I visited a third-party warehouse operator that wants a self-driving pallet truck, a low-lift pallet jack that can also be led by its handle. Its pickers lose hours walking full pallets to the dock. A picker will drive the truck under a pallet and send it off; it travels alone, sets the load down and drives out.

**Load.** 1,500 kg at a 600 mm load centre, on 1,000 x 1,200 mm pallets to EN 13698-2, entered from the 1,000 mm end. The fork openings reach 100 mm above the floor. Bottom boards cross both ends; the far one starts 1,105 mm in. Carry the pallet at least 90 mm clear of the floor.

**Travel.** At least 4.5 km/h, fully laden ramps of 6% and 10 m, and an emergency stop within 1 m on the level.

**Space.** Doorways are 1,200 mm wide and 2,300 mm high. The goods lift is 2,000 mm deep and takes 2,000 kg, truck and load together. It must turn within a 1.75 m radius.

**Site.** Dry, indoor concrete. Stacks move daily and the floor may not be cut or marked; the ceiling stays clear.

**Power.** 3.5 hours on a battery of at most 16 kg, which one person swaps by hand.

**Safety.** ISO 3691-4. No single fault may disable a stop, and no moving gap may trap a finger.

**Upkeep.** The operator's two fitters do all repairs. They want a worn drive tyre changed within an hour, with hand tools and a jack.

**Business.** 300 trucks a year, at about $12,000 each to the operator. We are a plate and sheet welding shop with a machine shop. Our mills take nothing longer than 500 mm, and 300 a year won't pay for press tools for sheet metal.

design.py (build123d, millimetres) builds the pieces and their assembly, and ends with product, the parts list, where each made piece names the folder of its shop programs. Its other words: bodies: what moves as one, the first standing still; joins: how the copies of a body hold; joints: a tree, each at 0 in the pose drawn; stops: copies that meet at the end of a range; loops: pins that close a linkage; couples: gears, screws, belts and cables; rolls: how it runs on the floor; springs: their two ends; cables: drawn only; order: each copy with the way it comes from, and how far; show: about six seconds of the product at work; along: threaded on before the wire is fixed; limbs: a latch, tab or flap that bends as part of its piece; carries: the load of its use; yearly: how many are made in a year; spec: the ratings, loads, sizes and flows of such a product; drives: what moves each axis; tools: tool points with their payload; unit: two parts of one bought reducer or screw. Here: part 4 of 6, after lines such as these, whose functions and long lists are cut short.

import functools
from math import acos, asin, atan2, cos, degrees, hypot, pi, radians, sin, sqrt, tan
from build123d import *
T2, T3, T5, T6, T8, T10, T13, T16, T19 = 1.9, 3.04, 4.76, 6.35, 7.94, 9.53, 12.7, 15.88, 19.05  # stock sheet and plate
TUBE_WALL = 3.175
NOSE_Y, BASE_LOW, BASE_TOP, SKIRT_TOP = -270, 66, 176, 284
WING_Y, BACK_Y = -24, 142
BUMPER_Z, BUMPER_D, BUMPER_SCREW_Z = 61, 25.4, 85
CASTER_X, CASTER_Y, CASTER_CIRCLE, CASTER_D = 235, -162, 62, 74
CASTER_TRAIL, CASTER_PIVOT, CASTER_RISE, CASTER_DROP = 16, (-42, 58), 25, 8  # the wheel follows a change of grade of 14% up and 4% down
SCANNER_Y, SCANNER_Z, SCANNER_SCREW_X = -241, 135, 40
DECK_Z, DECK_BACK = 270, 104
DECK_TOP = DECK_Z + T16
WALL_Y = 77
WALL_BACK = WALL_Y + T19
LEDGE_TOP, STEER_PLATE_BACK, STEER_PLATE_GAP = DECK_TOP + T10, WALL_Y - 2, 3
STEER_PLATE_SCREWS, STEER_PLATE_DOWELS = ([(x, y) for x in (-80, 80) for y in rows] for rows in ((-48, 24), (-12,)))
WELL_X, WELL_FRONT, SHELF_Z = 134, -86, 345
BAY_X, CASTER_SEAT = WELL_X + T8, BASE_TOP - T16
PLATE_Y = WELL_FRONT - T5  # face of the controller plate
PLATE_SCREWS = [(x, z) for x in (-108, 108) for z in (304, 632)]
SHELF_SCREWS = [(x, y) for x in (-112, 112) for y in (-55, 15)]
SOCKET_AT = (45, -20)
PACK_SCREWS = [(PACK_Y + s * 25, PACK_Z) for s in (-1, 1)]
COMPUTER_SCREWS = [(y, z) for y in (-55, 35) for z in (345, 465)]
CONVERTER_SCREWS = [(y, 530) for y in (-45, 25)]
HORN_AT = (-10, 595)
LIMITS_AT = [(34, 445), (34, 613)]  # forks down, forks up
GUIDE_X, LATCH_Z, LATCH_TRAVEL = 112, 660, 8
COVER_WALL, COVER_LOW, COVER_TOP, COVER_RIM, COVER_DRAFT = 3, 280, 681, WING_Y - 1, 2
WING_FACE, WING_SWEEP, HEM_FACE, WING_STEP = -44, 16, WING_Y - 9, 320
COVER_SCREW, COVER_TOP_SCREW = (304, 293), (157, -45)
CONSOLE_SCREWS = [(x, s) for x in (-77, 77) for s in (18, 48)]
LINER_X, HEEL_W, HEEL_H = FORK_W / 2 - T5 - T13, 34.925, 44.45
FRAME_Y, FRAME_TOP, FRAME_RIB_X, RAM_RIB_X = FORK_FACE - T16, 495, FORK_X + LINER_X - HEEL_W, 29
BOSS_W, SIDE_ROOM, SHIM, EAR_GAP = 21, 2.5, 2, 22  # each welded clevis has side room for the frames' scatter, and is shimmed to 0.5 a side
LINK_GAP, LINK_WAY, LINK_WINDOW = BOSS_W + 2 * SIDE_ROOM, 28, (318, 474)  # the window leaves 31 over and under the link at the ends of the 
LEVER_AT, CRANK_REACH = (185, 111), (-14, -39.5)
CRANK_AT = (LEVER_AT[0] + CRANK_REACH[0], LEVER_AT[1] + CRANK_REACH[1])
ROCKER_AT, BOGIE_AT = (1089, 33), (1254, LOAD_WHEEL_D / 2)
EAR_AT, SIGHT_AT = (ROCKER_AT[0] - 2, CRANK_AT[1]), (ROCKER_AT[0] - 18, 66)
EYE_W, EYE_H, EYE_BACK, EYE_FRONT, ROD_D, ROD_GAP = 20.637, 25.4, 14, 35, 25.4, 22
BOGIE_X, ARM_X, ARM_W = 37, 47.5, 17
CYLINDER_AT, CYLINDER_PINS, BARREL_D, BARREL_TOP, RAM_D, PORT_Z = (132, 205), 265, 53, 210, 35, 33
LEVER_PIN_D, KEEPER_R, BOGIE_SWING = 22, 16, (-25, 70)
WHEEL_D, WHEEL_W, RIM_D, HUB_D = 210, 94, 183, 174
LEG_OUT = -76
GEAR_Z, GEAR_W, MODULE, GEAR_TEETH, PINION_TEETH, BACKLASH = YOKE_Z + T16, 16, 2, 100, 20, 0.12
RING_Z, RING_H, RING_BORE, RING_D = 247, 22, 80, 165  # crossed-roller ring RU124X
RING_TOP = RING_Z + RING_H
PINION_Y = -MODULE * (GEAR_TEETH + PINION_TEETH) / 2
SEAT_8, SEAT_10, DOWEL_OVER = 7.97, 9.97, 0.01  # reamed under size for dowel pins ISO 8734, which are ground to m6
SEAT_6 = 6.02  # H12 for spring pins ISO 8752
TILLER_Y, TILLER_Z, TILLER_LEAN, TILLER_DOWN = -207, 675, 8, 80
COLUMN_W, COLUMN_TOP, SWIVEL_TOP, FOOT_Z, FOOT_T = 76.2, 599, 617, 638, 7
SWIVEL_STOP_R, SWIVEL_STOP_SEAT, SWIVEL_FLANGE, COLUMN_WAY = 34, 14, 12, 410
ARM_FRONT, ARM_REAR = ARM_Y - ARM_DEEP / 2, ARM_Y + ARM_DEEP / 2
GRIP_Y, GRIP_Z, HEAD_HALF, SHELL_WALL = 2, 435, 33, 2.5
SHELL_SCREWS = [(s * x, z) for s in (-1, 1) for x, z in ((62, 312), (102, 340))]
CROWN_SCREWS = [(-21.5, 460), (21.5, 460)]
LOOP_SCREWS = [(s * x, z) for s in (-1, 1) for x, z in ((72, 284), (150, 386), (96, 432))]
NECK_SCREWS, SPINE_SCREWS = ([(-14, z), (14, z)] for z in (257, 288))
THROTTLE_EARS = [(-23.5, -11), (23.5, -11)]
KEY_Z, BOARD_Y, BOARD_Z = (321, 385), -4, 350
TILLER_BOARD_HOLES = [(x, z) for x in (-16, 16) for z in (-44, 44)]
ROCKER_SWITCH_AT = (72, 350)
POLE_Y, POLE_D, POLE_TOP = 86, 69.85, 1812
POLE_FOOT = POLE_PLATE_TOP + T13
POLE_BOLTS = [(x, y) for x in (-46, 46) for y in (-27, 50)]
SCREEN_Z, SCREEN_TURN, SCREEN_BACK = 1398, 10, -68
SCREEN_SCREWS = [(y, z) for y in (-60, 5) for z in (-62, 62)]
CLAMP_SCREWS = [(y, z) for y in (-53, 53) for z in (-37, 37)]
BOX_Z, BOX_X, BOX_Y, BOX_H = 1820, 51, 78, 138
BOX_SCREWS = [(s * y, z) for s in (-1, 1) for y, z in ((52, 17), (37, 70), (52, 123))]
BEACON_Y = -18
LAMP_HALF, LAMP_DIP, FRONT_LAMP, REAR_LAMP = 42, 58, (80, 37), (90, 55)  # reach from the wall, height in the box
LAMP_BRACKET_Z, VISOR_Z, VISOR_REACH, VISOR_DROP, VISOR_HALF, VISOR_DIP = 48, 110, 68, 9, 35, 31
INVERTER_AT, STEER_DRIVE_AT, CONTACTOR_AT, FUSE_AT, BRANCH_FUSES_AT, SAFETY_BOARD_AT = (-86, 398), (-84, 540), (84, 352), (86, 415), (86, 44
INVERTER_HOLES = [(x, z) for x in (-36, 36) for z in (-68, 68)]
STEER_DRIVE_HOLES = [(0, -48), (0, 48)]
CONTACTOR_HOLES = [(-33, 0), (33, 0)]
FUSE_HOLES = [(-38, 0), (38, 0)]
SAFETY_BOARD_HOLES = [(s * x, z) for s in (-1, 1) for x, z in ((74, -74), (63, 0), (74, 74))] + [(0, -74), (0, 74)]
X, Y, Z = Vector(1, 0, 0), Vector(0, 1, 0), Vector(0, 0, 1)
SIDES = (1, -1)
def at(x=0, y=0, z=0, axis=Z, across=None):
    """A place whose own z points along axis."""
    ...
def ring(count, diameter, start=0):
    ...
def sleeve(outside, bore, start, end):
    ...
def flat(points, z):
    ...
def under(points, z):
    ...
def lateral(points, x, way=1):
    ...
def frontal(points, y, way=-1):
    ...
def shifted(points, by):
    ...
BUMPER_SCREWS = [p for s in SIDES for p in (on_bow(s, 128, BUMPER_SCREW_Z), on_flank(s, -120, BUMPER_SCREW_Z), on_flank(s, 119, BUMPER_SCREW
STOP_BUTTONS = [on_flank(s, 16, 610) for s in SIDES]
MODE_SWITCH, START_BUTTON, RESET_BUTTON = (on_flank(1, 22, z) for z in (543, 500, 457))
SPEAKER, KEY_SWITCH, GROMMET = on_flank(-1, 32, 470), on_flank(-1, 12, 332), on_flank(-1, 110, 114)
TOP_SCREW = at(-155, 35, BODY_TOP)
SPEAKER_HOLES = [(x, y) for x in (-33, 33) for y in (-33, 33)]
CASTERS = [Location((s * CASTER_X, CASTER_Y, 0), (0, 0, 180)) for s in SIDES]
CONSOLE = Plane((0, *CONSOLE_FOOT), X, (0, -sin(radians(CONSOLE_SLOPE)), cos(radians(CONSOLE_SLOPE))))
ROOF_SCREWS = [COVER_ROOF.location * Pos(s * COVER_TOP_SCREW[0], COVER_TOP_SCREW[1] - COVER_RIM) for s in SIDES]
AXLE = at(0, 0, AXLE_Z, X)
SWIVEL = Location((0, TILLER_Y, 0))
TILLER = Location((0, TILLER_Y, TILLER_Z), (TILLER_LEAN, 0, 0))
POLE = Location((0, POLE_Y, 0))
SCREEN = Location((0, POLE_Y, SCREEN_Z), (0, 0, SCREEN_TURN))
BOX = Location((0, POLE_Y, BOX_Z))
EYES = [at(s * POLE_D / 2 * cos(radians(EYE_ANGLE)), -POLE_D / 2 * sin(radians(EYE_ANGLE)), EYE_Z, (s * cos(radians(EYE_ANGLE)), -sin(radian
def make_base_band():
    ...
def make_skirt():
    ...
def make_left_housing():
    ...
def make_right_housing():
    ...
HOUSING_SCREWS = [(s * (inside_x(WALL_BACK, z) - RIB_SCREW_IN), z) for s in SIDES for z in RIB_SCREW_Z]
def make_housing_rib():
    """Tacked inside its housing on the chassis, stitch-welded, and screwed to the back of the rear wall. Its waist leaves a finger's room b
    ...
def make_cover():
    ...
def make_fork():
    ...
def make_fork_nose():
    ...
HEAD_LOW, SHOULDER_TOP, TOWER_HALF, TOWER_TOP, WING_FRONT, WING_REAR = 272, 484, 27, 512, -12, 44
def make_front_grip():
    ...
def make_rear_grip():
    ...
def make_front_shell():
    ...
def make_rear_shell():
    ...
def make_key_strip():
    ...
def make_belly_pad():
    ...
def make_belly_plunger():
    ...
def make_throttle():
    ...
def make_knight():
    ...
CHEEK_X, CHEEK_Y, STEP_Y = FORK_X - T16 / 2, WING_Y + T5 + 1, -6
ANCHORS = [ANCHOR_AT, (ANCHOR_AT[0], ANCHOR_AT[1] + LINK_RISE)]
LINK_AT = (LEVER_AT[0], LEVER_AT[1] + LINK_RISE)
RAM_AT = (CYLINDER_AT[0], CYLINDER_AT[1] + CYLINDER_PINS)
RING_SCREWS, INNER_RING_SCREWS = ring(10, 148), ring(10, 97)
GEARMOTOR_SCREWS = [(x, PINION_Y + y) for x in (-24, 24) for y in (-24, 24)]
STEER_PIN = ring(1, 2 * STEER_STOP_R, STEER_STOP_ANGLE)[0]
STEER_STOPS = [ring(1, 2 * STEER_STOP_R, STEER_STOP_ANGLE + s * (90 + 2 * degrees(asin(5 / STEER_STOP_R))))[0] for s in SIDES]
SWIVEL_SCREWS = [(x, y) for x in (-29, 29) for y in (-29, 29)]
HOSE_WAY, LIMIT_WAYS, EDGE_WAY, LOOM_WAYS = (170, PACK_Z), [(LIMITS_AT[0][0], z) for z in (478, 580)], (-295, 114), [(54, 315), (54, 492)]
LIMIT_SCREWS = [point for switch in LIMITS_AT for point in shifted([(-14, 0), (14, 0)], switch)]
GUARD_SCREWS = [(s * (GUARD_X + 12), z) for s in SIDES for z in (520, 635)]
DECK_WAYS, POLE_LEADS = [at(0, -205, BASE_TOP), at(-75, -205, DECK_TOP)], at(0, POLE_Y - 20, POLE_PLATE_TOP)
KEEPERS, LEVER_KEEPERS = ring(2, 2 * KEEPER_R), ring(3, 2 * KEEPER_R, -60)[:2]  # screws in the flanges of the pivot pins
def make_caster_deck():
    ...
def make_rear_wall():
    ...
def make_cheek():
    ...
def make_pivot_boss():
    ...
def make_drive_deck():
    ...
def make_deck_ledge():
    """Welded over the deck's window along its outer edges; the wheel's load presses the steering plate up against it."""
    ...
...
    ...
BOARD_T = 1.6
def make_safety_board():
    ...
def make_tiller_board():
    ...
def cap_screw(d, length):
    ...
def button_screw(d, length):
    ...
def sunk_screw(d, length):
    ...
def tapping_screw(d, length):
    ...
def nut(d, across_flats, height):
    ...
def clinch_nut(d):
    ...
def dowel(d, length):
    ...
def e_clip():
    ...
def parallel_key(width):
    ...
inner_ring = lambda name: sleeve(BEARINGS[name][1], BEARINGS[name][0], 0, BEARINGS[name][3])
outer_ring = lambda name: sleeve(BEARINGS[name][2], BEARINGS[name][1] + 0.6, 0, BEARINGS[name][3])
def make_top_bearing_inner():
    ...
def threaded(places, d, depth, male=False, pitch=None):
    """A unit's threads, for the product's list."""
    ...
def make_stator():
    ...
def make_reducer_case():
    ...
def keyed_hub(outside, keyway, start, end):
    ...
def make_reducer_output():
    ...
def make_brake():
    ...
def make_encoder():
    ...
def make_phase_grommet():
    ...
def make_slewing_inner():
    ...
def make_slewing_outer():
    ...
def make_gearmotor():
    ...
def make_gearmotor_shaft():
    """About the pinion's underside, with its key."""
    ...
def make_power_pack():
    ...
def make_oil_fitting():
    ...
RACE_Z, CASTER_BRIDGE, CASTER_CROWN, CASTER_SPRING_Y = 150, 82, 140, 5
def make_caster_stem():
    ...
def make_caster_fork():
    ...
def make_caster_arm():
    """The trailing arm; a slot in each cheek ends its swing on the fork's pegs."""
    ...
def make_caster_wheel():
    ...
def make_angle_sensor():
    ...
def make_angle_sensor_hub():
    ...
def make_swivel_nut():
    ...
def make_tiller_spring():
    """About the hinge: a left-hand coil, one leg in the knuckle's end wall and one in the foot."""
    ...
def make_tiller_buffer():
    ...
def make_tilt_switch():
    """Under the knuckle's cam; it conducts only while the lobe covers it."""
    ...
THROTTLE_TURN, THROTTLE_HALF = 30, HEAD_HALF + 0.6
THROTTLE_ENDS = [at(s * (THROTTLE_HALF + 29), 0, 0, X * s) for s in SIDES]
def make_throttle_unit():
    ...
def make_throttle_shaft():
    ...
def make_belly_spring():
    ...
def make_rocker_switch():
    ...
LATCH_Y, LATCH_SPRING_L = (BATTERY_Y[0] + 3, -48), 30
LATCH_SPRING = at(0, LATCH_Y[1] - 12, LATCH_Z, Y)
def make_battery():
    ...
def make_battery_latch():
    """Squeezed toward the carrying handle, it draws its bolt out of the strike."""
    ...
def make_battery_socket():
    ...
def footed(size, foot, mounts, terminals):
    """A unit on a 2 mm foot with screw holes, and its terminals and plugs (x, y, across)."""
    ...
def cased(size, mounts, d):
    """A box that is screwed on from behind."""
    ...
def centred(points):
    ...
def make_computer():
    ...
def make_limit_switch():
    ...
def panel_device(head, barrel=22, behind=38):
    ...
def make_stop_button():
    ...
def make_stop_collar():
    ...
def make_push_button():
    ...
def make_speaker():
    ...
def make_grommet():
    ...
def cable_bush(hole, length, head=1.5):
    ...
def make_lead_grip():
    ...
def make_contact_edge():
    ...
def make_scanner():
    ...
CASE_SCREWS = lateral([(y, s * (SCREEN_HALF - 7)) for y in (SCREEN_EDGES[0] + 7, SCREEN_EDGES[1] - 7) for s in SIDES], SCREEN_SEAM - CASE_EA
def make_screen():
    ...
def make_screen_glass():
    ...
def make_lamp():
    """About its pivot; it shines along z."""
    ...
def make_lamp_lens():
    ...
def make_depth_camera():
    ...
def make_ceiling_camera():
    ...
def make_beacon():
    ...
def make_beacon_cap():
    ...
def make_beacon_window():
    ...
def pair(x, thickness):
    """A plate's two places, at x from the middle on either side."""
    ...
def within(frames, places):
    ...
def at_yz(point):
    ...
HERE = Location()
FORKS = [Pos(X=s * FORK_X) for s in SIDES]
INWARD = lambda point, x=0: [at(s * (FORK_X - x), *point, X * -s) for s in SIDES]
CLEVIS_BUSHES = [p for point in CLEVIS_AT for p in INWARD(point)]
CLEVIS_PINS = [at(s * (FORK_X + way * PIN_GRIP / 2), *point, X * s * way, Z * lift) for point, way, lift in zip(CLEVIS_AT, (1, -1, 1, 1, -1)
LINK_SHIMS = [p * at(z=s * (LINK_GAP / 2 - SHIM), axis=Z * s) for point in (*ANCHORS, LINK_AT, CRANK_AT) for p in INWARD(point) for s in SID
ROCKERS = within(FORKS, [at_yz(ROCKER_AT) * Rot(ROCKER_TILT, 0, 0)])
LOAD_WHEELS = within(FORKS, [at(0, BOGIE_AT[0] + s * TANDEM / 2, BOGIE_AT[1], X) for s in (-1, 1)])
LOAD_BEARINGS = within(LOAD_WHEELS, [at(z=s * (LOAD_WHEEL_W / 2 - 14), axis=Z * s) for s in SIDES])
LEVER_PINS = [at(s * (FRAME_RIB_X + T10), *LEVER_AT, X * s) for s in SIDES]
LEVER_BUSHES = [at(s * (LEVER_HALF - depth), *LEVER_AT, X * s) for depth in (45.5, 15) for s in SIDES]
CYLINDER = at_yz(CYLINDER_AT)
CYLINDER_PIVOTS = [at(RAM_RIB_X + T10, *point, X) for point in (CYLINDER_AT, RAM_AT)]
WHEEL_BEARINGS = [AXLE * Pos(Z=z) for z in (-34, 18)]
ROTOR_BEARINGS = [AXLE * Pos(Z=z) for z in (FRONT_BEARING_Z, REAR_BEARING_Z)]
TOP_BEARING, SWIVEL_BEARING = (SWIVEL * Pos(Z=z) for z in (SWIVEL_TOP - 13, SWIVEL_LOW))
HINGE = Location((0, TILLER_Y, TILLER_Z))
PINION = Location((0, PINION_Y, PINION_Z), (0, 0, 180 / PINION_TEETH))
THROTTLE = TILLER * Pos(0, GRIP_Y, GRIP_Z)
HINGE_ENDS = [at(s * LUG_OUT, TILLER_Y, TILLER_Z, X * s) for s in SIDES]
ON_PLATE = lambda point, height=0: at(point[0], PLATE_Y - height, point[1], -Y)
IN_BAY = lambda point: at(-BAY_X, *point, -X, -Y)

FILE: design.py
WALLS = [BOX * Rot(0, 0, turn) * Pos(0, -BOX_Y, 0) for turn in (0, 180)]
LAMPS = [wall * at(0, -reach, z, (0, -cos(radians(LAMP_DIP)), -sin(radians(LAMP_DIP)))) for wall, (reach, z) in zip(WALLS, (FRONT_LAMP, REAR_LAMP))]
CRADLE = WALLS[0] * Pos(0, -VISOR_REACH, VISOR_Z - VISOR_DROP) * Rot(VISOR_DIP, 0, 0)
BEACON = BOX * Pos(0, BEACON_Y, BOX_H)
PANEL_DEVICES = [*STOP_BUTTONS, START_BUTTON, RESET_BUTTON, KEY_SWITCH]
COVER_SPACERS = frontal([(s * COVER_SCREW[0], COVER_SCREW[1]) for s in SIDES], WING_Y)
COVER_WASHERS = [p * Pos(Z=WING_Y - HEM_FACE) for p in COVER_SPACERS] + ROOF_SCREWS
BOX_BUSHES, CAMERA_BUSH = within(WALLS, [at(0, -T3, LAMP_BRACKET_Z, -Y)]), WALLS[0] * at(0, -T3, VISOR_Z, -Y)
LOOM_BUSHES = [at(s * BAY_X, *point, X * s) for s, point in zip(SIDES, LOOM_WAYS)]
ANTENNA = BOX * at(-BOX_X - T3, 7, 36, -X)

# Every screw: its standard, diameter and length, and the places of its head; cap screws are class 8.8
SCREWS = {
    "Housing screw": ("ISO4762", 8, 20, frontal(HOUSING_SCREWS, WALL_BACK + T6, 1)),
    "Steering plate screw": ("ISO4762", 10, 25, flat(STEER_PLATE_SCREWS, LEDGE_TOP)),
    "Caster screw": ("ISO4762", 6, 25, within(CASTERS, flat(ring(6, CASTER_CIRCLE, 7), BASE_TOP))),
    "Bumper screw": ("ISO4762", 6, 16, BUMPER_SCREWS),
    "Scanner bracket screw": ("ISO7380", 6, 16, frontal([(s * SCANNER_SCREW_X, SCANNER_Z) for s in SIDES], NOSE_Y)),
    "Scanner screw": ("ISO4762", 4, 10, frontal([(0, SCANNER_Z + s * 12) for s in SIDES], SCANNER_Y + T3, 1)),
    "Cover screw": ("ISO7380", 6, 20, [p * Pos(Z=1.6) for p in COVER_WASHERS[:2]]),
    "Roof screw": ("ISO7380", 6, 12, [p * Pos(Z=1.6) for p in ROOF_SCREWS]),
    "Console screw": ("ISO7380", 6, 10, [CONSOLE.location * Pos(*p) for p in CONSOLE_SCREWS]),
    "Keeper screw": ("ISO4762", 5, 12, within(LEVER_PINS, flat(LEVER_KEEPERS, 4)) + within(CYLINDER_PIVOTS, flat(KEEPERS, 4))),
    "Leg screw": ("ISO4762", 6, 25, within([AXLE], under(LEG_SCREWS, LEG_OUT))),
    "Shield screw": ("ISO4762", 5, 18, within([AXLE], under(SHIELD_SCREWS, SHIELD_OUT + 10))),
    "Reducer screw": ("ISO4762", 5, 18, within([AXLE], flat(REDUCER_SCREWS, SEAT_END + 8))),
    "Rim screw": ("ISO4762", 6, 20, within([AXLE], flat(RIM_SCREWS, WHEEL_W / 2))),
    "Output screw": ("ISO4762", 8, 18, within([AXLE], flat(OUTPUT_SCREWS, HUB_OUT))),
    "Brake screw": ("ISO4762", 4, 40, within([AXLE], under(BRAKE_SCREWS, BRAKE_OUT))),

    "Encoder screw": ("ISO4762", 3, 8, within([AXLE], under(ENCODER_SCREWS, BRAKE_OUT - 2))),
    "Motor cap screw": ("ISO4762", 4, 12, within([AXLE], under(CAP_SCREWS, SHIELD_OUT - 3))),
    "Gear screw": ("ISO4762", 8, 20, flat(GEAR_SCREWS, GEAR_FLOOR - 8)),
    "Inner ring screw": ("ISO4762", 5, 30, flat(INNER_RING_SCREWS, DECK_TOP)),
    "Outer ring screw": ("ISO4762", 5, 30, flat(RING_SCREWS, RING_TOP - 5.4)),
    "Gearmotor screw": ("ISO4762", 5, 20, flat(GEARMOTOR_SCREWS, DECK_TOP + 8)),
    "Pinion screw": ("ISO4762", 5, 12, under([(0, PINION_Y)], PINION_Z - 2)),
    "Shelf screw": ("ISO4762", 6, 12, flat(SHELF_SCREWS, LEDGE_TOP + T3)),
    "Socket screw": ("ISO4762", 4, 10, flat(shifted([(0, -31), (0, 31)], SOCKET_AT), SHELF_Z + 4)),
    "Pack screw": ("ISO10642", 8, 20, lateral(PACK_SCREWS, WELL_X, -1)),
    "Computer screw": ("ISO10642", 4, 16, lateral(COMPUTER_SCREWS + CONVERTER_SCREWS, -WELL_X)),
    "Horn screw": ("ISO10642", 6, 16, lateral([HORN_AT], -WELL_X)),
    "Limit switch screw": ("ISO4762", 4, 12, frontal(LIMIT_SCREWS, WALL_BACK + 4, 1)),
    "Guard screw": ("ISO4762", 6, 16, frontal(GUARD_SCREWS, WALL_BACK + T3, 1)),
    "Plate screw": ("ISO4762", 6, 12, frontal(PLATE_SCREWS, PLATE_Y)),
    "Unit screw": ("ISO4762", 4, 6, frontal(UNIT_SCREWS, PLATE_Y - 2)),
    "Board screw": ("ISO4762", 3, 6, frontal(shifted(SAFETY_BOARD_HOLES, SAFETY_BOARD_AT), WELL_FRONT - 10 - BOARD_T)),
    "Speaker screw": ("ISO7380", 4, 10, within([SPEAKER], flat(SPEAKER_HOLES, 4))),
    "Swivel screw": ("ISO4762", 6, 20, within([SWIVEL], flat(SWIVEL_SCREWS, SWIVEL_TOP - SCREW_SINK))),
    "Sensor screw": ("ISO4762", 3, 35, within([SWIVEL], under(SENSOR_SCREWS, SENSOR_LOW))),
    "Foot screw": ("ISO10642", 6, 16, within([SWIVEL], flat(FOOT_SCREWS, FOOT_TOP))),
    "Lead guide screw": ("ISO7380", 4, 10, within([SWIVEL], flat([LEAD_SCREW], FOOT_TOP + 4))),
    "Hinge screw": ("ISO7380", 8, 16, [p * Pos(Z=4) for p in HINGE_ENDS]),
    "Tilt screw": ("ISO7380", 5, 10, within([TILLER], frontal(TILT_SCREWS, ARM_FRONT - T2))),
    "Tilt switch screw": ("ISO10642", 3, 10, within([SWIVEL], flat([(TILT_X, TILT_SCREW_Y)], TILLER_Z - CAM_R - 1))),
    "Arm screw": ("ISO7380", 5, 12, within([TILLER], frontal(NECK_SCREWS + SPINE_SCREWS, ARM_REAR + 3, 1))),
    "Shell screw": ("TAPPING", 3.5, 16, within([TILLER], frontal(SHELL_SCREWS, GRIP_Y + 6, 1))),
    "Grip screw": ("TAPPING", 3.5, 13, within([TILLER], frontal(LOOP_SCREWS + CROWN_SCREWS, GRIP_Y + 3, 1))),
    "Tiller board screw": ("TAPPING", 2.9, 9.5, within([TILLER], frontal(shifted(TILLER_BOARD_HOLES, (0, BOARD_Z)) + shifted(THROTTLE_EARS, (0, GRIP_Z)), BOARD_Y + BOARD_T, 1))),
    "Throttle screw": ("ISO10642", 3, 10, [THROTTLE * p * Pos(Z=3) for p in THROTTLE_ENDS]),
    "Pole bolt": ("ISO4762", 10, 25, within([POLE], flat(POLE_BOLTS, POLE_FOOT))),
    "Screen screw": ("ISO7380", 4, 10, within([SCREEN], lateral(SCREEN_SCREWS, SCREEN_BACK + T3))),
    "Case screw": ("ISO4762", 4, 10, within([SCREEN], CASE_SCREWS)),
    "Lock screw": ("ISO7380", 5, 6, [SCREEN * STRAP_LOCK * Pos(Z=T2)]),
    "Top screw": ("ISO7380", 6, 10, [TOP_SCREW]),
    "Strap screw": ("ISO4762", 5, 10, within([SCREEN], lateral(CLAMP_SCREWS, STRAP_X + T2))),
    "Collar screw": ("ISO4762", 6, 8, [POLE * at(s * (POLE_D / 2 + 8), 0, RING_LOW + 14, X * s) for s in SIDES]),
    "Knight screw": ("ISO7380", 5, 30, [POLE * p * Pos(Z=16) for p in EYES]),
    "Adapter screw": ("ISO4762", 5, 12, within([BOX], flat(ADAPTER_SCREWS, T3))),
    "Box screw": ("ISO7380", 4, 10, within([BOX], lateral(BOX_SCREWS, BOX_X + T3) + lateral(BOX_SCREWS, -BOX_X - T3, -1))),
    "Bracket screw": ("ISO7380", 5, 10, within(WALLS, frontal(LAMP_SCREWS, -T3)) + within(WALLS[:1], frontal(VISOR_SCREWS, -T3))),
    "Lamp screw": ("ISO4762", 5, 10, within(LAMPS, [at(s * (LAMP_HALF + T3), 0, 0, X * s) for s in SIDES])),
    "Cradle screw": ("ISO4762", 5, 10, within([CRADLE], [at(s * (VISOR_HALF + T3), 0, 0, X * s) for s in SIDES])),
    "Depth camera screw": ("ISO4762", 3, 8, within([CRADLE], frontal(DEPTH_CAMERA_SCREWS, T3 - CRADLE_REACH, 1))),
    "Ceiling camera screw": ("ISO4762", 4, 10, within([BOX], under(CAMERA_SCREWS, SHELF_HEIGHT))),
    "Beacon screw": ("ISO4762", 4, 10, within([BOX], under(BEACON_SCREWS, BOX_H - T3))),
}

# Self-clinching nuts behind thin sheet: the grip of their screws, and the sheet that each nut sits in
BOX_SHEETS = ["Box frame-1", "Camera shelf-1", "Box lid-1"] * 4
CLINCHED = {
    "Console": (T2 + T3, ["Console bracket-1"] * 4), "Roof": (1.6 + COVER_WALL + T3, ["Cover tab-1", "Cover tab-2"]), "Cover": (1.6 + WING_Y - HEM_FACE + T5, ["Skirt-1"] * 2),
    "Scanner bracket": (T8 + T3, ["Scanner bracket-1"] * 2), "Socket": (4 + T3, ["Battery shelf-1"] * 2), "Strap": (STRAP_X + T2 - WEB_X + T3, ["Screen bracket-1"] * 4),
    "Box": (2 * T3, BOX_SHEETS), "Bracket": (2 * T3, ["Box frame-1"] * 6), "Cradle": (2 * T3, ["Camera cradle-1"] * 2),
}


def nut_places(name):
    return [place * at(z=-CLINCHED[name][0], axis=-Z) for place in SCREWS[f"{name} screw"][3]]


def nuts(name):
    return placed(clinch_nut(SCREWS[f"{name} screw"][1]), nut_places(name))


def screws(name):
    standard, d, length, places = SCREWS[name]
    return placed({"ISO4762": cap_screw, "ISO7380": button_screw, "ISO10642": sunk_screw, "TAPPING": tapping_screw}[standard](d, length), places)


def placed(piece, places):
    return [place * piece for place in places]


if __name__ == "__main__":
    assembly = Compound(children=[
        HERE * make_caster_deck(),  # Caster deck
        HERE * make_base_band(),  # Base band
        HERE * make_rear_wall(),  # Rear wall
        *placed(make_cheek(), pair(CHEEK_X, T16)),  # Cheek
        *placed(make_pivot_boss(), [p for point in (*ANCHORS, LINK_AT) for p in INWARD(point)]),  # Pivot boss
        HERE * make_drive_deck(),  # Drive deck
        HERE * make_deck_ledge(),  # Deck ledge
        HERE * make_steering_plate(),  # Steering plate
        *placed(dowel(10 + DOWEL_OVER, 24), flat(STEER_PLATE_DOWELS, DECK_Z + 1)),  # Plate dowel
        *screws("Steering plate screw"),  # Steering plate screw
        HERE * make_ring_seat(),  # Ring seat
        *placed(make_cylinder_lug(), pair(RAM_RIB_X, T10)),  # Cylinder lug
        HERE * make_left_well_side(),  # Left well side
        HERE * make_right_well_side(),  # Right well side
        HERE * make_pole_plate(),  # Pole plate
        *placed(make_battery_guide(), pair(GUIDE_X, T6)),  # Battery guide
        HERE * make_latch_strike(),  # Latch strike
        HERE * make_ram_guard(),  # Ram guard
        *screws("Guard screw"),  # Guard screw
        SWIVEL * make_column(),  # Column
        SWIVEL * make_column_plate(),  # Column plate
        HERE * make_console_bracket(),  # Console bracket
        *placed(make_cover_tab(), [p * Pos(Z=-COVER_WALL) * Rot(0, 0, turn) for p, turn in zip(ROOF_SCREWS, (0, 180))]),  # Cover tab
        HERE * make_skirt(),  # Skirt
        HERE * make_left_housing(),  # Left housing
        HERE * make_right_housing(),  # Right housing
        *placed(make_housing_rib(), [Pos(Y=WALL_BACK + T6 / 2) * Rot(0, 0, turn) for turn in (0, 180)]),  # Housing rib
        *screws("Housing screw"),  # Housing screw
        HERE * make_cover(),  # Cover
        *placed(sleeve(12, 6.4, 0, WING_Y - HEM_FACE - COVER_WALL), COVER_SPACERS),  # Cover spacer
        *placed(sleeve(12, 6.4, 0, 1.6), COVER_WASHERS),  # Cover washer
        *screws("Cover screw"),  # Cover screw
        *nuts("Cover"),  # Cover nut
        *screws("Roof screw"),  # Roof screw
        *nuts("Roof"),  # Roof nut
        HERE * make_console(),  # Console
        *screws("Console screw"),  # Console screw
        *nuts("Console"),  # Console nut
        HERE * make_bumper_ring(),  # Bumper ring
        *placed(make_bumper_tab(), BUMPER_SCREWS),  # Bumper tab
        Pos(Z=BUMPER_Z) * make_contact_edge(),  # Contact edge
        *screws("Bumper screw"),  # Bumper screw
        HERE * make_scanner_bracket(),  # Scanner bracket
        at(0, SCANNER_Y, SCANNER_Z, -Y) * make_scanner(),  # Scanner
        *screws("Scanner bracket screw"),  # Scanner bracket screw
        *nuts("Scanner bracket"),  # Scanner bracket nut
        *screws("Scanner screw"),  # Scanner screw
        *placed(sleeve(40, 31, CASTER_BRIDGE, CASTER_CROWN), within(CASTERS, [Pos(Y=CASTER_SPRING_Y)])),  # Caster spring
        *placed(make_caster_stem(), CASTERS),  # Caster stem
        *placed(make_caster_fork(), CASTERS),  # Caster fork
        *placed(make_caster_arm(), CASTERS),  # Caster arm
        *placed(make_caster_wheel(), within(CASTERS, [at(0, CASTER_TRAIL, CASTER_D / 2, X)])),  # Caster wheel
        *screws("Caster screw"),  # Caster screw
        *placed(make_fork(), FORKS),  # Fork
        *placed(make_fork_nose(), FORKS),  # Fork nose
        *placed(make_fork_liner(), within(FORKS, pair(LINER_X, T13))),  # Fork liner
        HERE * make_back_plate(),  # Back plate
        HERE * make_pallet_stop(),  # Pallet stop
        *placed(make_heel_block(), pair(FRAME_RIB_X, HEEL_W)),  # Heel block
        *placed(make_outer_rib(), pair(FRAME_RIB_X, T10)),  # Outer rib
        *placed(make_ram_rib(), pair(RAM_RIB_X, T10)),  # Ram rib
        *placed(make_link_lug(), pair(CHEEK_X, T16)),  # Link lug
        at(0, *LEVER_AT, X) * make_lever_tube(),  # Lever tube
        *placed(make_lever_plate(), within(FORKS, within([at_yz(LEVER_AT)], pair(LINK_GAP / 2, T10)))),  # Lever plate
        *placed(make_upper_link(), within(FORKS, within([at_yz(LINK_AT)], pair(LINK_GAP / 2, T10)))),  # Upper link
        *placed(make_clevis_pin(), CLEVIS_PINS),  # Clevis pin
        *placed(e_clip(), [p * Pos(Z=-PIN_GRIP - 1.32) for p in CLEVIS_PINS]),  # Pin clip
        *placed(sleeve(18, 16, -10, 10), CLEVIS_BUSHES),  # Link bush
        *placed(sleeve(22, 16.1, 0, SHIM), LINK_SHIMS),  # Link shim
        *placed(sleeve(32, LEVER_PIN_D + 0.1, 0, SHIM), [at(s * LEVER_HALF, *LEVER_AT, X * s) for s in SIDES]),  # Lever shim
        *placed(make_lever_pin(), LEVER_PINS),  # Lever pin
        *placed(make_cylinder_pin(), CYLINDER_PIVOTS),  # Cylinder pin
        *placed(sleeve(LEVER_PIN_D + 3, LEVER_PIN_D, -15, 15), LEVER_BUSHES),  # Lever bush
        *placed(sleeve(23, 20, -15, 15), lateral([CYLINDER_AT, RAM_AT], 0)),  # Pivot bush
        *screws("Keeper screw"),  # Keeper screw
        *placed(make_rod_eye(), within(FORKS, [at_yz(CRANK_AT), at_yz(EAR_AT) * Rot(0, 0, 180)])),  # Rod eye
        *placed(make_rod_stud(), within(FORKS, [at(0, ROD_Y - ROD_GAP, CRANK_AT[1], Y)])),  # Rod stud
        *placed(nut(16, 24, 8), within(FORKS, [at(0, ROD_Y - 8, CRANK_AT[1], Y)])),  # Rod nut
        *placed(make_push_rod(), within(FORKS, [at(0, ROD_Y, CRANK_AT[1], Y)])),  # Push rod
        *placed(make_rocker(), ROCKERS),  # Rocker
        *placed(make_rocker_pin(), within(ROCKERS, [at(axis=X)])),  # Rocker pin
        *placed(sleeve(23, 20, 0, 10), within(ROCKERS, [at(s * LINER_X, 0, 0, X * s) for s in SIDES])),  # Rocker bush
        *placed(sleeve(28, 20.1, 0, ROCKER_SHIM), within(ROCKERS, [at(s * ROCKER_HALF, 0, 0, X * s) for s in SIDES])),  # Rocker shim
        *placed(make_bogie_pin(), within(ROCKERS, [at(0, ROCKER_L, 0, X)])),  # Bogie pin
        *placed(sleeve(5, 3, -15, 15), within(ROCKERS, flat(ROLL_PINS, 0))),  # Rocker roll pin
        *placed(dowel(BOGIE_STOP_D + DOWEL_OVER, 28), within(ROCKERS, [at(s * (ARM_X + ARM_W - 28), *BOGIE_STOP, X * s) for s in SIDES])),  # Bogie stop
        *placed(make_bogie_plate(), within(FORKS, within([at_yz(BOGIE_AT)], pair(BOGIE_X, T10)))),  # Bogie plate
        *placed(sleeve(18, 16, 0, 10), within(FORKS, [at(s * BOGIE_X, *BOGIE_AT, X * s) for s in SIDES])),  # Bogie bush
        *placed(make_wheel_axle(), LOAD_WHEELS),  # Wheel axle
        *placed(sleeve(4, 2.4, -18, 18), within(LOAD_WHEELS, [at(0, 0, s * (BOGIE_X + T10 / 2), Y) for s in SIDES])),  # Axle roll pin
        *placed(sleeve(28, 20.1, 14, 15.8), LOAD_BEARINGS),  # Wheel washer
        *placed(inner_ring("6204"), LOAD_BEARINGS),  # Load bearing inner
        *placed(outer_ring("6204"), LOAD_BEARINGS),  # Load bearing outer
        *placed(make_load_hub(), LOAD_WHEELS),  # Load hub
        *placed(make_load_tyre(), LOAD_WHEELS),  # Load tyre
        CYLINDER * make_barrel(),  # Barrel
        CYLINDER * Pos(Z=BARREL_TOP) * make_gland(),  # Gland
        CYLINDER * sleeve(BARREL_BORE, 32, SEAL_Z + 0.25, SEAL_Z + 6.25),  # Piston seal
        CYLINDER * sleeve(43, RAM_D, BARREL_TOP + GLAND_HEAD - 5, BARREL_TOP + GLAND_HEAD),  # Wiper
        CYLINDER * make_ram(),  # Ram
        CYLINDER * make_piston(),  # Piston
        CYLINDER * at(BARREL_R, 0, PORT_Z, X) * make_oil_fitting(),  # Oil fitting
        HERE * make_power_pack(),  # Power pack
        *screws("Pack screw"),  # Pack screw
        AXLE * make_yoke_leg(),  # Yoke leg
        HERE * make_yoke_plate(),  # Yoke plate
        AXLE * make_motor_housing(),  # Motor housing
        AXLE * make_stator(),  # Stator
        AXLE * sleeve(59, 20, *STACK),  # Rotor
        AXLE * make_rotor_shaft(),  # Rotor shaft
        *placed(inner_ring("6002"), ROTOR_BEARINGS),  # Rotor bearing inner
        *placed(outer_ring("6002"), ROTOR_BEARINGS),  # Rotor bearing outer
        AXLE * at(0, KEYWAYS[0][0] / 2, KEYWAYS[0][1], Y, Z) * parallel_key(KEYWAYS[0][2]),  # Input key
        AXLE * at(0, KEYWAYS[1][0] / 2, KEYWAYS[1][1], Y, Z) * parallel_key(KEYWAYS[1][2]),  # Brake key
        AXLE * make_end_shield(),  # End shield
        AXLE * make_brake(),  # Brake
        AXLE * keyed_hub(30, KEYWAYS[1], BRAKE_OUT + 2.3, SHIELD_OUT - 0.3),  # Brake hub
        AXLE * make_encoder(),  # Encoder
        AXLE * sleeve(16, 8, BRAKE_OUT - 11, BRAKE_OUT - 0.3),  # Encoder hub
        AXLE * make_motor_cap(),  # Motor cap
        AXLE * make_phase_grommet(),  # Phase grommet
        *placed(sleeve(8, 4, -5, 0), within([AXLE], CAP_WAYS)),  # Cap grommet
        AXLE * make_reducer_case(),  # Reducer case
        AXLE * keyed_hub(22.2, KEYWAYS[0], 20.5, 44.5),  # Reducer input
        AXLE * make_reducer_output(),  # Reducer output
        *placed(sleeve(SEAT_6, 3.6, 0, DOWEL_L), within([AXLE], flat(REDUCER_DOWELS, SEAT_END + 8 - DOWEL_L) + flat(OUTPUT_DOWELS, HUB_OUT - DOWEL_L))),  # Reducer dowel
        *placed(inner_ring("61824"), WHEEL_BEARINGS),  # Wheel bearing inner
        *placed(outer_ring("61824"), WHEEL_BEARINGS),  # Wheel bearing outer
        AXLE * sleeve(150, 125, -WHEEL_W / 2 + 1, -WHEEL_W / 2 + 11),  # Wheel seal
        AXLE * make_wheel_spacer(),  # Wheel spacer
        AXLE * make_wheel_hub(),  # Wheel hub
        AXLE * make_wheel_rim(),  # Wheel rim
        AXLE * make_drive_tyre(),  # Drive tyre
        AXLE * make_hub_cover(),  # Hub cover
        *screws("Leg screw"),  # Leg screw
        *screws("Shield screw"),  # Shield screw
        *screws("Reducer screw"),  # Reducer screw
        *screws("Rim screw"),  # Rim screw
        *screws("Output screw"),  # Output screw
        *screws("Brake screw"),  # Brake screw
        *screws("Encoder screw"),  # Encoder screw
        *screws("Motor cap screw"),  # Motor cap screw
        HERE * make_steering_gear(),  # Steering gear
        HERE * make_slewing_inner(),  # Slewing inner
        HERE * make_slewing_outer(),  # Slewing outer
        *placed(dowel(10 + DOWEL_OVER, 30), flat([STEER_PIN], GEAR_Z + 1) + flat(STEER_STOPS, DECK_TOP - 31)),  # Steering stop
        Pos(*STEER_PIN, GEAR_Z + 32.5) * dowel(12, 50),  # Zero switch
        Pos(*STEER_PIN, DECK_TOP) * nut(12, 17, 4),  # Zero switch nut
        Pos(0, PINION_Y, DECK_TOP) * make_gearmotor(),  # Gearmotor
        PINION * make_gearmotor_shaft(),  # Gearmotor shaft
        PINION * make_pinion(),  # Pinion
        PINION * sleeve(20, 5.3, -2, 0),  # Pinion washer
        *screws("Gear screw"),  # Gear screw
        *screws("Inner ring screw"),  # Inner ring screw
        *screws("Outer ring screw"),  # Outer ring screw
        *screws("Gearmotor screw"),  # Gearmotor screw
        *screws("Pinion screw"),  # Pinion screw
        HERE * make_battery_shelf(),  # Battery shelf
        Pos(*SOCKET_AT, SHELF_Z) * make_battery_socket(),  # Battery socket
        HERE * make_battery(),  # Battery
        HERE * make_battery_latch(),  # Battery latch
        LATCH_SPRING * sleeve(8, 6.4, 0, LATCH_SPRING_L),  # Latch spring
        *screws("Shelf screw"),  # Shelf screw
        *screws("Socket screw"),  # Socket screw
        *nuts("Socket"),  # Socket nut
        HERE * make_controller_plate(),  # Controller plate
        ON_PLATE(INVERTER_AT) * footed((88, 122, 40), (88, 148), INVERTER_HOLES, [(x, -45, 11) for x in range(-32, 33, 16)] + [(0, 40, 24)]),  # Traction inverter
        ON_PLATE(STEER_DRIVE_AT) * footed((76, 84, 26), (76, 108), STEER_DRIVE_HOLES, [(-26, -25, 11), (-10, -25, 11), (18, -25, 16), (18, 20, 16)]),  # Steering drive
        ON_PLATE(CONTACTOR_AT) * footed((52, 50, 46), (78, 50), CONTACTOR_HOLES, [(-13, 0, 11), (13, 0, 11)]),  # Contactor
        ON_PLATE(FUSE_AT) * footed((64, 26, 18), (88, 26), FUSE_HOLES, [(-22, 0, 11), (22, 0, 11)]),  # Main fuse
        ON_PLATE(BRANCH_FUSES_AT) * footed((64, 26, 18), (88, 26), FUSE_HOLES, [(x, y, 9) for x in (-22, 22) for y in (-6, 6)]),  # Branch fuses
        *placed(sleeve(4.2, 3, 0, 10), frontal(shifted(SAFETY_BOARD_HOLES, SAFETY_BOARD_AT), WELL_FRONT)),  # Standoff
        ON_PLATE(SAFETY_BOARD_AT, 10 - T5) * make_safety_board(),  # Safety board
        *screws("Plate screw"),  # Plate screw
        *screws("Unit screw"),  # Unit screw
        *screws("Board screw"),  # Board screw
        IN_BAY(centred(COMPUTER_SCREWS)[0]) * make_computer(),  # Computer
        IN_BAY(centred(CONVERTER_SCREWS)[0]) * cased((90, 44, 30), centred(CONVERTER_SCREWS)[1], 4),  # Converter
        IN_BAY(HORN_AT) * cased((50, 50, 28), [(0, 0)], 6),  # Horn
        *placed(make_limit_switch(), frontal(LIMITS_AT, WALL_BACK, 1)),  # Limit switch
        *screws("Computer screw"),  # Computer screw
        *screws("Horn screw"),  # Horn screw
        *screws("Limit switch screw"),  # Limit switch screw
        *placed(make_stop_button(), STOP_BUTTONS),  # Stop button
        *placed(make_stop_collar(), STOP_BUTTONS),  # Stop collar
        START_BUTTON * make_push_button(),  # Start button
        RESET_BUTTON * make_push_button(),  # Reset button
        KEY_SWITCH * panel_device([(14.5, 0), (14.5, 4), (12, 6)]),  # Key switch
        MODE_SWITCH * panel_device([(10, 0), (10, 2), (7, 5)], 16, 28),  # Mode switch

        *placed(nut(22, 27, 5), [p * Pos(Z=-T5 - 5) for p in PANEL_DEVICES]),  # Panel nut
        MODE_SWITCH * Pos(Z=-T5 - 4) * nut(16, 19, 4),  # Switch nut
        SPEAKER * make_speaker(),  # Speaker
        *screws("Speaker screw"),  # Speaker screw
        *screws("Top screw"),  # Top screw
        GROMMET * make_grommet(),  # Grommet
        SWIVEL * at(COLUMN_W / 2, 0, COLUMN_WAY, X) * cable_bush(20, TUBE_WALL),  # Column bush
        at(HOSE_WAY[0], WALL_BACK, HOSE_WAY[1], Y) * cable_bush(30, T19),  # Hose bush
        *placed(cable_bush(30, T8), LOOM_BUSHES),  # Loom bush
        *placed(cable_bush(30, T16), DECK_WAYS),  # Deck bush
        *placed(cable_bush(12, T19), frontal([*LIMIT_WAYS, EDGE_WAY], WALL_Y)),  # Wall bush
        POLE_LEADS * sleeve(26, 23.6, -T16, 0),  # Plate bush
        SCREEN * at(WEB_X, 0, 0, -X) * cable_bush(16, TUBE_WALL, T3 + 1),  # Pole bush
        *placed(cable_bush(12, 2 * T3), BOX_BUSHES),  # Box bush
        CAMERA_BUSH * cable_bush(USB_WAY, 2 * T3),  # Camera bush
        SWIVEL * make_swivel_housing(),  # Swivel housing
        SWIVEL * make_swivel_shaft(),  # Swivel shaft
        SWIVEL_BEARING * inner_ring("6005"),  # Swivel bearing inner
        SWIVEL_BEARING * outer_ring("6005"),  # Swivel bearing outer
        TOP_BEARING * make_top_bearing_inner(),  # Top bearing inner
        TOP_BEARING * outer_ring("6006"),  # Top bearing outer
        SWIVEL * make_swivel_nut(),  # Swivel nut
        SWIVEL * make_angle_sensor(),  # Angle sensor
        SWIVEL * make_angle_sensor_hub(),  # Angle sensor hub
        *placed(dowel(8 + DOWEL_OVER, 22), within([SWIVEL], flat([(SWIVEL_STOP_R, 0)], SWIVEL_TOP + 2) + flat(SWIVEL_STOPS, SWIVEL_TOP - SWIVEL_STOP_SEAT))),  # Swivel stop
        SWIVEL * make_tiller_foot(),  # Tiller foot
        *placed(make_tiller_buffer(), within([SWIVEL], flat(STOP_PEGS, FOOT_TOP))),  # Tiller buffer
        TILLER * make_knuckle(),  # Knuckle
        at(0, TILLER_Y, TILLER_Z, X) * make_hinge_sleeve(),  # Hinge sleeve
        at(0, TILLER_Y, TILLER_Z, X) * make_hinge_bush(),  # Hinge bush
        at(0, TILLER_Y, TILLER_Z, X) * make_hinge_pin(),  # Hinge pin
        *placed(make_hinge_cap(), HINGE_ENDS),  # Hinge cap
        HINGE * make_tiller_spring(),  # Tiller spring
        HINGE * make_lead_guide(),  # Lead guide
        *screws("Lead guide screw"),  # Lead guide screw
        TILLER * make_tiller_arm(),  # Tiller arm
        TILLER * make_arm_plate(),  # Arm plate
        TILLER * make_arm_cap(),  # Arm cap
        TILLER * Pos(*GRIP_AT, ARM_CAP_Z) * make_lead_grip(),  # Lead grip
        SWIVEL * make_tilt_switch(),  # Tilt switch
        *screws("Tilt switch screw"),  # Tilt switch screw
        TILLER * make_tilt_plate(),  # Tilt plate
        TILLER * make_front_grip(),  # Front grip
        TILLER * make_rear_grip(),  # Rear grip
        TILLER * make_front_shell(),  # Front shell
        TILLER * make_rear_shell(),  # Rear shell
        TILLER * make_key_strip(),  # Key strip
        TILLER * make_belly_pad(),  # Belly pad
        TILLER * make_belly_plunger(),  # Belly plunger
        THROTTLE * Pos(Z=17) * make_belly_spring(),  # Belly spring
        THROTTLE * make_throttle_unit(),  # Throttle unit
        THROTTLE * make_throttle_shaft(),  # Throttle shaft
        *placed(make_throttle(), [THROTTLE * at(s * THROTTLE_HALF, 0, 0, X * s, Y * s) for s in SIDES]),  # Throttle
        *placed(make_rocker_switch(), [TILLER * at(s * ROCKER_SWITCH_AT[0], WING_REAR, ROCKER_SWITCH_AT[1], Y) for s in SIDES]),  # Lift switch
        TILLER * at(0, BOARD_Y + BOARD_T, BOARD_Z, -Y) * make_tiller_board(),  # Tiller board
        *screws("Swivel screw"),  # Swivel screw
        *screws("Sensor screw"),  # Sensor screw
        *screws("Foot screw"),  # Foot screw
        *screws("Hinge screw"),  # Hinge screw
        *screws("Tilt screw"),  # Tilt screw
        *screws("Arm screw"),  # Arm screw
        *screws("Grip screw"),  # Grip screw
        *screws("Shell screw"),  # Shell screw
        *screws("Tiller board screw"),  # Tiller board screw
        *screws("Throttle screw"),  # Throttle screw
        POLE * make_pole(),  # Pole
        POLE * make_pole_flange(),  # Pole flange
        *placed(make_pole_gusset(), [POLE * Rot(0, 0, turn) * Pos(POLE_D / 2, 0, POLE_FOOT) for turn in (0, 90, 180)]),  # Pole gusset
        SCREEN * make_screen_bracket(),  # Screen bracket
        SCREEN * make_screen_strap(),  # Screen strap
        SCREEN * make_screen(),  # Screen
        SCREEN * make_screen_glass(),  # Screen glass
        POLE * make_collar_ring(),  # Collar ring
        POLE * make_knight(),  # Knight
        *placed(sleeve(10, 5.3, 0, 16), within([POLE], EYES)),  # Knight spacer
        POLE * make_head_adapter(),  # Head adapter
        BOX * make_box_frame(),  # Box frame
        BOX * make_box_lid(),  # Box lid
        BOX * Pos(X=BOX_X) * make_left_box_side(),  # Left box side
        BOX * Pos(X=-BOX_X - T3) * make_right_box_side(),  # Right box side
        BOX * make_camera_shelf(),  # Camera shelf
        BOX * Pos(0, BEACON_Y, SHELF_HEIGHT + T3) * make_ceiling_camera(),  # Ceiling camera
        WALLS[0] * Pos(Z=LAMP_BRACKET_Z) * make_front_lamp_bracket(),  # Front lamp bracket
        WALLS[1] * Pos(Z=LAMP_BRACKET_Z) * make_rear_lamp_bracket(),  # Rear lamp bracket
        WALLS[0] * Pos(Z=VISOR_Z) * make_visor_bracket(),  # Visor bracket
        CRADLE * make_camera_cradle(),  # Camera cradle
        CRADLE * at(0, -CRADLE_REACH, 0, -Y) * make_depth_camera(),  # Depth camera
        *placed(make_lamp(), LAMPS),  # Lamp
        *placed(make_lamp_lens(), LAMPS),  # Lamp lens
        BEACON * make_beacon(),  # Beacon
        BEACON * make_beacon_cap(),  # Beacon cap
        BEACON * make_beacon_window(),  # Beacon window
        ANTENNA * panel_device([(12, 0), (12, 10, 3), (6, 10)], 8, 15),  # Antenna
        ANTENNA * Pos(Z=-T3 - 4) * nut(8, 13, 4),  # Antenna nut
        *screws("Pole bolt"),  # Pole bolt
        *screws("Screen screw"),  # Screen screw
        *screws("Case screw"),  # Case screw
        *screws("Lock screw"),  # Lock screw
        *screws("Strap screw"),  # Strap screw
        *nuts("Strap"),  # Strap nut
        *screws("Collar screw"),  # Collar screw
        *screws("Knight screw"),  # Knight screw
        *screws("Adapter screw"),  # Adapter screw
        *screws("Box screw"),  # Box screw
        *nuts("Box"),  # Box nut
        *screws("Bracket screw"),  # Bracket screw
        *nuts("Bracket"),  # Bracket nut
        *screws("Lamp screw"),  # Lamp screw
        *screws("Cradle screw"),  # Cradle screw
        *nuts("Cradle"),  # Cradle nut
        *screws("Depth camera screw"),  # Depth camera screw
        *screws("Ceiling camera screw"),  # Ceiling camera screw
        *screws("Beacon screw"),  # Beacon screw
    ])


# ---------------------------------------------------------------- the product
S235, S355, C45, SHEET_ALU, BAR_ALU = "mild steel S235", "structural steel S355", "steel C45", "aluminium 5052-H32", "aluminium 6061-T6"
TOUGH = "alloy steel 42CrMo4"  # bought as bar, quenched and tempered to 30 HRC
BLACK, RED, GREY, ZINC, BLACK_PLASTIC = "#232429 paint", "#f0401c plastic", "#4a4e57 plastic", "zinc steel", "#26272c plastic"


def made(material, finish, *names, **more):
    return {name: {"folder": name.lower().replace(" ", "_"), "material": material, "finish": finish, **more} for name in names}


def bought(name, material="steel", finish=ZINC, grams=None, **more):
    return {"bought": name, "material": material, "finish": finish, **({"grams": grams} if grams else {}), **more}


def each(name, count, first=1):
    return [f"{name}-{k}" for k in range(first, first + count)]


def ones(*names, k=1):
    return [f"{name}-{k}" for name in names]


def all_of(*names):
    return [copy for name in names for copy in each(name, len(SCREWS[name][3]))]


REDUCER, CASTER = "planetary wheel reducer 24:1, 200 N m, 500 N m in a stop, three 6 H7 dowel holes in each flange", "sprung trailing-arm stabiliser castor 74 x 30 polyurethane, 160 high, 300 N preload, 11 N/mm, six M6"
MOTOR, GEARMOTOR = "frameless AC servo motor 100 x 50, 24 V 900 W 3000 rpm, with Hall sensors", "brushless servo motor 24 V 200 W with 40:1 gearhead and encoder"
BRAKE, ENCODER = "spring-applied traction brake 24 V 25 W 12 N m, for stops from 3000 rpm up to 7 kJ", "hollow-shaft encoder 1024 ppr 5 V with clamping ring"
SLEWING, ANGLE = "crossed roller bearing RU124X 80 x 165 x 22, sealed", "steering input unit 5 V: two-channel magnetic angle sensor, 20 mm D-bore hub, 1 N m friction brake"
BATTERY, THROTTLE_UNIT = "plug-in lithium battery 24 V 60 Ah with protection board, thermistor and sprung latch", "spring-centred two-track throttle unit 5 V with changeover belly switch"
PANEL, LAMP, FLASH = "touch screen 10.4 inch 12 V 10 W", "LED spot lamp 24 V 6 W", "LED beacon 24 V 3 W, hollow, with a light-tight 30 mm centre and a clear top"
panel_thread = lambda d, pitch: threaded([at()], d, 14, True, pitch)

PIECES = {
    **made(S235, BLACK, "Caster deck", "Base band", "Rear wall", "Cheek", "Drive deck", "Left well side", "Right well side", "Pole plate", "Column", "Column plate", "Console bracket", "Cover tab", "Skirt",
           "Left housing", "Right housing", "Console", "Bumper ring", "Bumper tab", "Scanner bracket", "Battery shelf", "Tiller arm", "Arm plate", "Pole", "Pole flange", "Pole gusset", "Screen bracket", "Screen strap",
           "Battery guide", "Latch strike", "Ram guard", "Deck ledge", "Housing rib", "Pallet stop", "Arm cap"),
    **made(S235, BLACK, "Steering plate", threads=threaded(flat([STEER_PIN], DECK_TOP), 12, T16, pitch=1)),
    **made(S355, BLACK, "Pivot boss", "Cylinder lug", "Fork", "Fork nose", "Fork liner", "Back plate", "Heel block", "Outer rib", "Ram rib", "Link lug", "Lever tube", "Lever plate", "Upper link", "Bogie plate", "Yoke leg", "Yoke plate"),
    **made(S355, ZINC, "Rod eye"),
    **made(S355, ZINC, "Rod stud", threads=threaded([at(z=STUD_L)], 16, STUD_L - 6, True)),
    **made(S355, ZINC, "Push rod", threads=threaded([at(axis=-Z)], 16, 40)),
    **made(S355, "blackened steel", "Ring seat", "Motor housing", "Wheel hub", "Wheel rim", "Hub cover", "Load hub", "Swivel housing", "Hinge cap", "Wheel spacer"),
    **made(S355, BLACK, "Barrel", threads=threaded([at(z=BARREL_TOP)], GLAND_D, 24, pitch=1.5)),
    **made("phosphor bronze", "bronze", "Gland", threads=threaded([at(z=-3)], GLAND_D, GLAND_THREAD - 3, True, 1.5)),
    **made("phosphor bronze", "bronze", "Hinge sleeve", "Hinge bush"),
    **made(TOUGH, ZINC, "Clevis pin", "Lever pin", "Cylinder pin"),
    **made(C45, ZINC, "Rocker pin", "Bogie pin", "Wheel axle", "Hinge pin", "Swivel shaft"),
    **made(C45, "chrome", "Ram", threads=threaded([at(z=PISTON_TOP - 3)], 20, 10, True, 1.5)),
    **made("phosphor bronze", "bronze", "Piston", threads=threaded([at(z=PISTON_TOP)], 20, 14.5, pitch=1.5)),
    **made(C45, "steel", "Rotor shaft", "Steering gear"),
    **made(TOUGH, "steel", "Pinion"),
    **made("cast steel", BLACK, "Rocker", "Tiller foot", "Knuckle"),  # G20Mn5, weldable, 300 MPa yield
    **made("spring steel", "blackened steel", "Belly spring"),
    **made(BAR_ALU, "aluminium", "End shield", "Head adapter"),
    **made(BAR_ALU, BLACK, "Collar ring"),
    **made(SHEET_ALU, "aluminium", "Controller plate", "Camera shelf"),
    **made(S235, ZINC, "Tilt plate"),
    **made(SHEET_ALU, "#33353b paint", "Box frame", "Box lid", "Left box side", "Right box side", "Front lamp bracket", "Rear lamp bracket", "Visor bracket", "Camera cradle"),
    **made("ABS", RED, "Cover"),
    **made("rubber", "#c8782c plastic", "Load tyre", "Drive tyre"),  # polyurethane rubber, 92 Shore A, cured on to the grooved, phosphated and primed steel
    **made("PA6-GF30", "#33353b plastic", "Front grip", "Rear grip", "Motor cap"),
    **made("PA6-GF30", GREY, "Front shell", "Rear shell"),
    **made("PA6-GF30", RED, "Belly pad", "Throttle"),
    **made("HDPE", "#3a3c43 plastic", "Knight"),
    **made("PA12", BLACK_PLASTIC, "Belly plunger", "Lead guide"),
    **made("PA12", "#7c8494 plastic", "Key strip"),
    **made("FR4", "green plastic", "Safety board", "Tiller board"),
    **{name: {"bought": f"{standard} {'M' * (standard != 'TAPPING')}{d}x{length}", "finish": ZINC} for name, (standard, d, length, _) in SCREWS.items()},
    **{f"{name} nut": {"bought": f"CLINCH M{SCREWS[name + ' screw'][1]}"} for name in CLINCHED},
    **{f"{name} {part}": {"bought": f"BEARING {size}"} for name, size in (("Load bearing", 6204), ("Rotor bearing", 6002), ("Swivel bearing", 6005)) for part in ("inner", "outer")},
    **{f"Wheel bearing {part}": bought("ball bearing 61824-2RS C3 120 x 150 x 16", finish="steel", grams=grams) for part, grams in (("inner", 220), ("outer", 340))},
    **{f"Top bearing {part}": bought("ball bearing 6006-2RS 30 x 55 x 13", finish="steel", grams=grams) for part, grams in (("inner", 40), ("outer", 80))},
    "Pin clip": {"bought": "DIN6799 12"}, "Rod nut": {"bought": "ISO4035 M16"}, "Antenna nut": {"bought": "ISO4035 M8"},
    **{f"{name} stop": bought(f"hardened dowel pin ISO 8734 {size}", finish="steel") for name, size in (("Steering", "10 x 30"), ("Swivel", "8 x 22"), ("Bogie", "8 x 28"))},
    "Plate dowel": bought("hardened dowel pin ISO 8734 10 x 24", finish="steel"), "Reducer dowel": bought("spring pin ISO 8752 6 x 18", "spring steel"),
    **{f"{name} shim": bought(f"shim rings DIN 988 {size} in all, picked to leave 0.5", finish="steel") for name, size in (("Link", "16 x 22, 2"), ("Lever", "22 x 32, 2"), ("Rocker", "20 x 28, 2.5"))},
    "Cover washer": {"bought": "ISO7089 M6"}, "Standoff": {"bought": "STANDOFF M3x10"},
    "Lift switch": bought("momentary rocker switch (on)-off-(on), sprung to centre, snap-in 21 x 15, 24 V", "PA6", BLACK_PLASTIC, 5),
    **{name: bought(f"wrapped PTFE-bronze bush ISO 3547 {size}", "bronze", "bronze") for name, size in (("Link bush", "16 x 18 x 20"), ("Bogie bush", "16 x 18 x 10"), ("Pivot bush", "20 x 23 x 30"), ("Lever bush", "22 x 25 x 30"), ("Rocker bush", "20 x 23 x 10"))},
    "Rocker roll pin": bought("spring pin ISO 8752 5 x 30", "spring steel"), "Axle roll pin": bought("spring pin ISO 8752 4 x 36", "spring steel"),
    "Wheel washer": bought("shim washer DIN 988 20 x 28 x 1.8"), "Pinion washer": bought("large washer 5.3 x 20 x 2"), "Knight spacer": bought("aluminium spacer 5.3 x 10 x 16", "aluminium", "aluminium"),
    "Cover spacer": bought("nylon spacer 6.4 x 12 x 6", "PA6", BLACK_PLASTIC),
    "Input key": bought("parallel key DIN 6885 5 x 5 x 16"), "Brake key": bought("parallel key DIN 6885 4 x 4 x 16"),
    "Swivel nut": bought("slotted nut KM5 M25 x 1.5", threads=threaded([at(z=SWIVEL_LOW)], 25, 7, pitch=1.5)),
    "Panel nut": bought("panel nut M22 x 1.5", threads=threaded([at(z=5)], 22, 5, pitch=1.5)), "Switch nut": bought("panel nut M16 x 1", threads=threaded([at(z=4)], 16, 4, pitch=1)),
    "Piston seal": bought("piston lip seal 40 x 32 x 6 NBR", "rubber NBR", "black rubber"), "Wiper": bought("rod wiper 35 x 43 x 5 NBR", "rubber NBR", "black rubber"),
    "Wheel seal": bought("radial shaft lip seal 125 x 150 x 10 NBR", "rubber NBR", "black rubber"), "Grommet": bought("cable grommet 6 x 12", "rubber EPDM", "black rubber"),
    **{f"{name} bush": bought(f"push-in cable grommet for a {d} mm hole", "rubber EPDM", "black rubber") for name, d in (("Column", 20), ("Hose", 30), ("Loom", 30), ("Deck", 30), ("Plate", 26), ("Wall", 12), ("Pole", 16), ("Box", 12), ("Camera", USB_WAY))},
    "Lead grip": bought("split strain-relief bush for a 14 mm hole and a 5 mm lead", "PA6", BLACK_PLASTIC),
    "Oil fitting": bought("hose-burst valve R1/4 to G1/4, shuts at 4 l/min out of the cylinder", threads=threaded([at()], 13.16, 7, True, 1.337)),
    "Power pack": bought("hydraulic power pack 24 V 800 W 160 bar with motor relay, tank, check, relief and lowering valves", "aluminium", "dark grey paint", 7500, threads=threaded(lateral(PACK_SCREWS, BAY_X, -1), 8, 16)),
    "Caster stem": bought(CASTER, grams=330, threads=threaded(flat(ring(6, CASTER_CIRCLE, 7), CASTER_SEAT), 6, 9.8)), "Caster fork": bought(CASTER, finish="blackened steel", grams=520),
    "Caster arm": bought(CASTER, finish="blackened steel", grams=340), "Caster spring": bought(CASTER, "spring steel", "blackened steel", 90), "Caster wheel": bought(CASTER, "TPU", "#b0702c plastic", 300),
    "Phase grommet": bought("multi-cable entry grommet 3 x 6.5 and 1 x 3", "rubber EPDM", "black rubber"), "Cap grommet": bought("push-in cable grommet for an 8 mm hole", "rubber EPDM", "black rubber"),
    "Stator": bought(MOTOR, finish="copper", grams=2100), "Rotor": bought(MOTOR, finish="steel", grams=900),
    "Reducer case": bought(REDUCER, finish="steel", grams=1700), "Reducer input": bought(REDUCER, finish="steel", grams=50),
    "Reducer output": bought(REDUCER, finish="steel", grams=500, threads=threaded(flat(OUTPUT_SCREWS, HUB_SEAT), 8, 13)),
    "Brake": bought(BRAKE, grams=1250, threads=threaded(under(ENCODER_SCREWS, BRAKE_OUT), 3, 8)), "Brake hub": bought(BRAKE, grams=90),
    "Encoder": bought(ENCODER, "PBT", BLACK_PLASTIC, 40), "Encoder hub": bought(ENCODER, "aluminium", "aluminium", 8),
    "Slewing inner": bought(SLEWING, finish="steel", grams=1050, threads=threaded(flat(INNER_RING_SCREWS, RING_TOP), 5, RING_H)), "Slewing outer": bought(SLEWING, finish="steel", grams=1550),
    "Gearmotor": bought(GEARMOTOR, finish="dark grey paint", grams=2300), "Gearmotor shaft": bought(GEARMOTOR, finish="steel", grams=140, threads=threaded([at(z=0.2, axis=-Z)], 5, 14)),
    "Zero switch": bought("inductive proximity switch M12 x 1, NPN, 24 V", "brass", "nickel", 25, threads=threaded([at(z=50)], 12, 50, True, 1)),
